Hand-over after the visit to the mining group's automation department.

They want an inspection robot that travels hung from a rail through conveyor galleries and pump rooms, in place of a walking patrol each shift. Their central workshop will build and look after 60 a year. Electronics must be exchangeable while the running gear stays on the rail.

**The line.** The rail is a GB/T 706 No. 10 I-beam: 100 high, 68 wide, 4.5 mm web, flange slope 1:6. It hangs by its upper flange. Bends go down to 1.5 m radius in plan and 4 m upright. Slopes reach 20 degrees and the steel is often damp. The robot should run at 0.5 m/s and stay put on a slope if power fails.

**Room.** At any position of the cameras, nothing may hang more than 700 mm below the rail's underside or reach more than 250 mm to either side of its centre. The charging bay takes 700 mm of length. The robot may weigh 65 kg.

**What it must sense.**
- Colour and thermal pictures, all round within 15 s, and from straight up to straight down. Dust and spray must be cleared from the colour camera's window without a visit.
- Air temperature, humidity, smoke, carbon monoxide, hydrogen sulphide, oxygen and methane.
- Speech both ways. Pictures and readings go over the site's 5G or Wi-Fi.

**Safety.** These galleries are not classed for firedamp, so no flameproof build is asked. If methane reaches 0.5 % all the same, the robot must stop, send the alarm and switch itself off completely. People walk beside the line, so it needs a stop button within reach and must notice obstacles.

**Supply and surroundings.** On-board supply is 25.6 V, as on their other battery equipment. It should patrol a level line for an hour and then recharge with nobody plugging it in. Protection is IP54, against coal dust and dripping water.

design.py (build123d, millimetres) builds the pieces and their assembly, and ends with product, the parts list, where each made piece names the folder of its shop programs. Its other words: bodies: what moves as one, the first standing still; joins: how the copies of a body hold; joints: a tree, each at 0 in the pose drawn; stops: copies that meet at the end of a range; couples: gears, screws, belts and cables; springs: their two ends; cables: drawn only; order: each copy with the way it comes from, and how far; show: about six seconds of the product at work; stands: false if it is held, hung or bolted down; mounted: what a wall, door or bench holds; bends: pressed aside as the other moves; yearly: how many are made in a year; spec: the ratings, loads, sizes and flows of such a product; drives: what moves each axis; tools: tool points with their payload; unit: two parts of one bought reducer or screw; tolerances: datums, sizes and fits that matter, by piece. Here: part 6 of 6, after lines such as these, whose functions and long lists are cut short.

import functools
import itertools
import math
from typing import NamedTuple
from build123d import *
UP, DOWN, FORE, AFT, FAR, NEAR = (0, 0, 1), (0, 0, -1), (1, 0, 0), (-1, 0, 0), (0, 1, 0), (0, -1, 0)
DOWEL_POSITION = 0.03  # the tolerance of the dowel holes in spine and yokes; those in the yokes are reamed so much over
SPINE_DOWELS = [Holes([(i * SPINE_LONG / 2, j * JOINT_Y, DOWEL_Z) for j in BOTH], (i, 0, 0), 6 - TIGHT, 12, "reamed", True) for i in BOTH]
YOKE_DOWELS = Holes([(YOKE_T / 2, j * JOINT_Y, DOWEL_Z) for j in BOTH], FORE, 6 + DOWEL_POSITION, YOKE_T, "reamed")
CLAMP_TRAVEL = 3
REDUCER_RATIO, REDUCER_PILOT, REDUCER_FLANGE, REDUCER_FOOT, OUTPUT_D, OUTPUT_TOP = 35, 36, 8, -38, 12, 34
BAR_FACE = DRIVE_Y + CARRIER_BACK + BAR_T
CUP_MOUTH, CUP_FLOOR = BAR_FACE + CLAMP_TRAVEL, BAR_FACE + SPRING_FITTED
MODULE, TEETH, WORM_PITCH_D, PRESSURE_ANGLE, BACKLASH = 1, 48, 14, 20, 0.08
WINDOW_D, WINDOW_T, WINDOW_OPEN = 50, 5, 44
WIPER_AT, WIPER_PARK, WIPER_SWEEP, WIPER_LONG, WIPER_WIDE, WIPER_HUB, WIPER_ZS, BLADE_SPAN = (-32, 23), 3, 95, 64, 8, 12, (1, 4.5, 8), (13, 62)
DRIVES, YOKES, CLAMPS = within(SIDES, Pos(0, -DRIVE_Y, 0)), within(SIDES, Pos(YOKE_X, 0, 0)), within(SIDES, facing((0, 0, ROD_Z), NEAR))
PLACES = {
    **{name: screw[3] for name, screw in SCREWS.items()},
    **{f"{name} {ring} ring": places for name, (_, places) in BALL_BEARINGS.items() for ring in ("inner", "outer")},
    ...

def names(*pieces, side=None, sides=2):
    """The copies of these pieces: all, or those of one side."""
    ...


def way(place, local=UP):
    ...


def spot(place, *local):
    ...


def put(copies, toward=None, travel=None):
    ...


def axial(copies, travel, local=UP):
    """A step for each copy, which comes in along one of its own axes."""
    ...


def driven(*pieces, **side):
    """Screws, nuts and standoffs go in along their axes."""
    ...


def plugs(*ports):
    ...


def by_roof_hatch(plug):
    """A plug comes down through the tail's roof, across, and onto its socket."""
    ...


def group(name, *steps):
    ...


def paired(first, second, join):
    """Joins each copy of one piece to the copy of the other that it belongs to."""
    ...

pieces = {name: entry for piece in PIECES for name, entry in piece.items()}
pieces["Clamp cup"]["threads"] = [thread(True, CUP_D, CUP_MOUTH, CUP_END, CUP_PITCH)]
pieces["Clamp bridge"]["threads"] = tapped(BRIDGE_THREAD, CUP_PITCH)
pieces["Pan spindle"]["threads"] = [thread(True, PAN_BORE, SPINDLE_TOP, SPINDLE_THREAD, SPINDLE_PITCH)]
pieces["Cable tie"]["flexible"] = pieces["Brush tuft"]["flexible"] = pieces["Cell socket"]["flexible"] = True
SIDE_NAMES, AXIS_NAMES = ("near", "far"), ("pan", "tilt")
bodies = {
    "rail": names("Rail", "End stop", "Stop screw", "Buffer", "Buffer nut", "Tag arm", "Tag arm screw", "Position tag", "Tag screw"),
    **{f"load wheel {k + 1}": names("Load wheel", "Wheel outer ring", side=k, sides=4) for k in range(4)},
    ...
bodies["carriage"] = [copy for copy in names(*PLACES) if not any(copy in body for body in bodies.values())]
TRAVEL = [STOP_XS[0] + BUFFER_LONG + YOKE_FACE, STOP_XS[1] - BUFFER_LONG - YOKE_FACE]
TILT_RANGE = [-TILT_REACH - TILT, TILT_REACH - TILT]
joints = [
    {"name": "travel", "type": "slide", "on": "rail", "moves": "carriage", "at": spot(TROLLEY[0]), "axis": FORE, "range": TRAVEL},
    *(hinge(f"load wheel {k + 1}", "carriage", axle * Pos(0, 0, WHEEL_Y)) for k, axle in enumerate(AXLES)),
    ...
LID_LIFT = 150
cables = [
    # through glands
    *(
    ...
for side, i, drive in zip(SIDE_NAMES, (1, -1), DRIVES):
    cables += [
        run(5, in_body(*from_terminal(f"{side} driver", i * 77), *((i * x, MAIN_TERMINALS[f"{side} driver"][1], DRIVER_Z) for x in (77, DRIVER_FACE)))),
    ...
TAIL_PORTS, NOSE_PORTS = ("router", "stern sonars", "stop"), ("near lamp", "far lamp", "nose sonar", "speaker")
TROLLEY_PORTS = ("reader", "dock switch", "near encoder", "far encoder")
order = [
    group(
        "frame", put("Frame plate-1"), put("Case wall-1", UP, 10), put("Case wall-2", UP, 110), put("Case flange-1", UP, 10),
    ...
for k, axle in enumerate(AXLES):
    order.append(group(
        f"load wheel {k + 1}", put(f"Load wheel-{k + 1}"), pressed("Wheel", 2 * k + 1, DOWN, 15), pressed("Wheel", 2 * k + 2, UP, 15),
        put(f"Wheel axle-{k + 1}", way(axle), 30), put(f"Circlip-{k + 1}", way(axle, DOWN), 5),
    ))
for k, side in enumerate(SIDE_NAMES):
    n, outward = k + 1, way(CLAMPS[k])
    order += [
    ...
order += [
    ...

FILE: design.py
    group(
        "robot", put("@frame"), put("@tray", UP, 90), *driven("Board standoff"), put("Main board-1", UP, 50), *driven("Main board screw"), put("Router-1", UP, 10),
        *driven("Router screw"),
        put("@tail", AFT, 270), *map(by_roof_hatch, names("Charge plug") + plugs(*TAIL_PORTS)), *axial(plugs(*NOSE_PORTS), 10), put("@nose", FORE, 190),
        *driven("Shell screw", "Belly screw"),
        *axial(names("Floor gland", "Head socket"), 10), put("@post", DOWN, 25), *driven("Post screw"),
        {"put": ["@smoke sensor"], "path": [(0, 0, -14), (0, -130, 0)]}, *driven("Smoke sensor screw"), put("@probe", DOWN, 10), *driven("Probe bracket screw"),
        put("Battery pad-1", DOWN, 10), *driven("Battery post", "Box pillar"), put("@cradle", DOWN, 115), *driven("Cradle screw"),
        put("@box", DOWN, 115), *driven("Box screw"),
        # The case's own leads are connected by now; the lid's are plugged while it is held up, and their loops are laid in as it comes down.
        put("Lid seal-1", UP, 12), put("@lid", UP, LID_LIFT), *driven("Lid screw"), put("Roof cord-1", UP, 20), *axial(names("Roof gasket", "Roof hatch"), 5),
        *driven("Roof screw"), put("@hanger", UP, 10), *driven("Hanger screw"),
        put("@trolley", UP, 10), *driven("Spine screw"), *(put(f"@{side} drive", way(clamp), 115) for side, clamp in zip(SIDE_NAMES, CLAMPS)),
        *axial(names("Motor plug") + plugs(*TROLLEY_PORTS), 10), *axial(names("Clamp bridge"), 10, NEAR), *driven("Bridge screw"),
        *axial(names("Clamp spring", "Clamp cup"), 40), put("@lock 1", UP, 12), put("@lock 2", UP, 12), *driven("Cowl standoff"),
        *axial(names("Cowl"), 150, NEAR), put("@reader", FORE, 20),
        put("@dock switch", AFT, 20), *driven("Bracket screw", "Cowl screw"), put("Plug nut-1", NEAR, 30), *axial(["Plug grip-1"], 20),
        put(names("Cable tie"), NEAR, 40), put("@head", DOWN, 15), *driven("Foot screw", "Foot nut"),
        {"put": ["Head plug-1"], "path": [(0, 0, -25), (0, 50, 0)]}, *axial(names("Post gasket", "Post hatch"), 5), *driven("Post hatch screw"),
        {"put": ["Battery plug-1"], "path": [(10, 0, 0), (0, 25, 0), (40, 0, 0)]}, *axial(names("Hatch gasket", "Box hatch"), 5), *driven("Hatch screw"),
    ),
    # Both clamp cups are backed off while the trolley is fed onto the rail, and then screwed in and locked
    put("Rail-1"), put("@robot", AFT, 760), put(names("End stop"), DOWN, 10), *driven("Stop screw"), *axial(names("Buffer"), 20), *driven("Buffer nut"),
    put("Tag arm-1", UP, 10), *driven("Tag arm screw"), put("Position tag-1", DOWN, 5), *driven("Tag screw"),
]

product = {
    "name": "Rail-hung mine inspection robot",
    "yearly": 60,
    "pieces": pieces,
    "bodies": bodies,
    # The steel pieces' bolted faces are bare and greased, so that all of them reach the earth brushes; tyres and the covers' paint are antistatic grades.
    # Every screw and stud is set with thread lock. The machined flanges of the head, and the screws that go through it, the pods, the lid and the frame, get anaerobic sealant
    "joins": [
        *paired("Case wall", "Frame plate", "weld"), *paired("Case wall", "Case flange", "weld"), ["Case wall-1", "Case wall-2", "weld"],
        *paired("Hanger", "Hanger foot", "weld"),
        *paired("Box end", "Box wrap", "weld"), *paired("Box frame", "Box wrap", "weld"), *paired("Post top", "Post tube", "weld"),
        *paired("Post foot", "Post tube", "weld"),
        *paired("Tyre", "Wheel hub", "overmould"), *paired("Yoke dowel", "Spine", "press"), *paired("Cover dowel", "Head housing", "press"),
        *paired("Guide sleeve", "Drive carrier", "press"), *paired("Carrier bush", "Guide sleeve", "press"), *paired("Rod wiper", "Guide sleeve", "press"),
        *paired("Drive dowel", "Head housing", "press"), *paired("Roof insert", "Tail shell", "press"), *paired("Cell socket", "Gas board", "solder"),
        *paired("Wheel outer ring", "Load wheel", "press"), *paired("Drive inner ring", "Drive shaft", "press"), *paired("Pan outer ring", "Pan neck", "press"),
        *paired("Tilt outer ring", "Tilt carrier", "press"), *paired("Worm inner ring", "Worm", "press"),
        *paired("Drive seal", "Bearing cap", "press"), *paired("Pan seal", "Pan base", "press"), *paired("Tilt seal", "Tilt carrier", "press"),
        *paired("Circlip", "Wheel axle", "snap"), *paired("Pod circlip", "Tilt shaft", "snap"), *paired("Brush tuft", "Earth brush", "crimp"),
        *paired("Roof cord", "Case lid", "press"), *paired("Seam gasket", "Tail shell", "glue"), *paired("Box gasket", "Tail shell", "glue"),
        *paired("Visor", "Nose shell", "glue"), *paired("Status lens", "Nose shell", "glue"), *paired("Status lamp", "Nose shell", "glue"),
        *paired("Speaker", "Nose shell", "glue"), *paired("Speaker insert", "Nose shell", "press"), *paired("Battery pad", "Frame plate", "glue"),
        *paired("Microphone", "Nose shell", "glue"),
        *paired("Cell pad", "Gas grille", "glue"), *paired("Charge receiver", "Tail shell", "glue"), *paired("Wiper seal", "Camera face", "press"),
        # The battery's plug and fuse and the cells' pins go into spring sockets, and are pulled by hand
        *paired("Battery plug", "Battery", "press"), *paired("Main fuse", "Battery", "press"), *paired("Cell socket", "Gas cell", "press"),
        *paired("Slip ring", "Pan spindle", "glue"), *paired("Home magnet", "Worm wheel", "glue"), *paired("Wiper blade", "Wiper arm", "glue"),
        *paired("Window", "Camera face", "glue"), *paired("Lamp", "Camera face", "glue"), *paired("Light sensor", "Camera face", "glue"),
        *paired("Germanium window", "Thermal face", "glue"), *paired("Lead splitter", "Zoom camera", "glue"),
    ],
    "tolerances": {
        name: {"general": "ISO 2768-mK", "features": [{"at": spot, "d": holes.d, "size": "H7", "position": DOWEL_POSITION} for holes in patterns for spot in holes.middles]}
        for name, patterns in (("Spine", SPINE_DOWELS), ("Yoke", [YOKE_DOWELS]))
    },
    "joints": joints,
    "stops": [
        {"joint": "travel", "at": TRAVEL[0], "between": ["Yoke-2", "Buffer-1"]},
        {"joint": "travel", "at": TRAVEL[1], "between": ["Yoke-1", "Buffer-2"]},
        *({"joint": f"{side} clamp", "at": 0, "between": [f"Tyre-{k + 1}", "Rail-1"]} for k, side in enumerate(SIDE_NAMES)),
        *({"joint": f"{side} clamp", "at": CLAMP_TRAVEL, "between": names("Pressure bar", "Clamp cup", side=k)} for k, side in enumerate(SIDE_NAMES)),
        *({"joint": "tilt", "at": at, "between": ["Pod stop screw-1", f"Tilt stop screw-{2 - k}"]} for k, at in enumerate(TILT_RANGE)),
    ],
    "couples": [
        *({"follows": f"{side} wheel", "drive": "travel", "between": [f"Tyre-{k + 1}", "Rail-1"], "friction": True} for k, side in enumerate(SIDE_NAMES)),
        *(
            {"follows": f"{side} rotor", "drive": f"{side} wheel", "ratio": REDUCER_RATIO, "between": names("Motor rotor", "Reducer output", side=k), "unit": True}
            for k, side in enumerate(SIDE_NAMES)
        ),
        *({"follows": f"load wheel {k + 1}", "drive": "travel", "between": [wheel, "Rail-1"], "friction": True} for k, wheel in enumerate(names("Load wheel"))),
        *({"follows": f"{axis} worm", "drive": axis, "ratio": TEETH, "between": names("Worm", "Worm wheel", side=k)} for k, axis in enumerate(AXIS_NAMES)),
    ],
    "bends": [["Wiper blade-1", "Camera face-1"], ["Wiper blade-1", "Window-1"], *([tuft, "Rail-1"] for tuft in names("Brush tuft"))],
    "springs": [
        {"copy": f"Clamp spring-{k + 1}", "from": [f"{side} clamp", spot(CLAMPS[k], 0, 0, BAR_FACE)], "to": ["carriage", spot(CLAMPS[k], 0, 0, CUP_FLOOR)]}
        for k, side in enumerate(SIDE_NAMES)
    ],
    # Supply rails and what they feed
    # - 25.6 V, 25 A: battery, through its fuse behind the box's hatch, its plug and two 2.5 mm2 cores, to the main board and by 2 x 2.5 mm2 through the isolator.
    #   At 0.5 % of methane at its own cell or at the trolley's methane head, or if either fails, the gas board latches and drops all five relays. The computer has 5 s to send and sound the alarm;
    #   then the gas board, by its own lead, trips the manager inside the potted battery. That stays off until the isolator has been turned off and on.
    # - Charge, 29.2 V, 3 A: from the receiver in the tail's far wall, through a power plug, by a relay, a diode and a self-resetting fuse on the main board, back to the battery.
    #   Only a live gas board in clear air holds that relay in, so the dock cannot feed a tripped robot; a flat battery is charged at its own plug.
    # - Drive rail, 25.6 V, 11 A (22 A peak): behind two 30 A relays in series, each on its own contact of the stop button; it is precharged, and the computer reads it back.
    #   It feeds both motor drivers, and a diode returns their braking current to the battery. Each has a motor cable (phases and brake) and an encoder cable.
    #   The drivers' limits are set to the motors' 5.8 A, and 11.2 A peak.
    # - Release rail, 25.6 V, 2.5 A: behind a 3 A fuse and two small relays in series, each on its own contact of the stop button and each read back.
    #   It feeds the drivers' brake and torque-off inputs, so a stop closes the brakes whatever the motors generate.
    # - Head motors, 25.6 V, 1.1 A: from the release rail by a self-resetting fuse, the head cable, the slip ring and a soft start on the head board. Two A4988 drive
    #   the pan and tilt steppers (1.2 A), and a DRV8871 bridge swings the wiper to and fro between two readings of its potentiometer.
    # - Cameras, 25.6 V, 0.5 A: from the isolator by a self-resetting fuse and cores of their own, so they stay on through a stop. The head board's 12 V converter feeds
    #   both cameras, each with its own Ethernet back through the slip ring, the lamp's transistor, and the controller, which reads the home sensors and the light sensor.
    # - 12 V, 3 A, from the main board's converter: computer, router, status lamps, and on RS485 the reader, sonars, smoke sensor, probe and gas board.
    #   The dock switch and speaker go to the computer's input and amplifier; it commands the motor drivers by a CAN lead each.
    #   The microphone's screened lead takes two more poles of the speaker's plug, and goes from that socket straight to the computer's biased audio input.
    #   The methane head's lead takes three more poles of the dock switch's plug. Its 4 to 20 mA go through the main board to the gas board, where less than 4 is a failure.
    # Trolley, nose, tail and head plug into sockets on the case. Leads that pass a gland or a hollow shaft are threaded before their contacts go into their housings.
    "cables": cables,
    # Wheels: 0.38 N m x 35 at 75 % efficiency. Pan and tilt: 0.32 N m at speed x 48 at 28 % or more.
    # The worms, of 4 degrees lead, lock themselves, and run in synthetic worm gear grease, NLGI 1.
    "drives": [
        *(
            {"joint": f"{side} wheel", "by": names("Motor stator", "Motor rotor", side=k), "rated": 9.5, "peak": 19, "speed": 514, "brake": True}
            for k, side in enumerate(SIDE_NAMES)
        ),
        {"joint": "pan", "by": names("Stepper", "Stepper rotor", side=0), "rated": 3, "peak": 4, "speed": 30},
        {"joint": "tilt", "by": names("Stepper", "Stepper rotor", side=1), "rated": 3, "peak": 4, "speed": 40},
        {"joint": "wiper", "by": names("Wiper motor", "Wiper shaft"), "rated": 0.25, "peak": 0.5, "speed": 180},
    ],
    "tools": [{"on": "Window-1", "at": spot(PLACES["Window"][0], 0, 0, WINDOW_T), "payload_kg": 0}],
    "order": order,
    "show": [
        {"move": {"travel": -280, "pan": -40}, "seconds": 1.5},
        {"light": True, "move": {"tilt": 45}, "seconds": 1},
        {"move": {"travel": 380, "pan": 150, "tilt": -50}, "seconds": 3},
        {"move": {"travel": 0, "pan": 0, "tilt": 0}, "seconds": 2},
        {"move": {"wiper": WIPER_SWEEP}, "seconds": 0.5},
        {"move": {"wiper": 0}, "seconds": 0.5},
    ],
    "stands": False,
    "mounted": ["Rail-1"],
    "spec": {"grams": 65000, "volts": 25.6, "ip": 54},
}
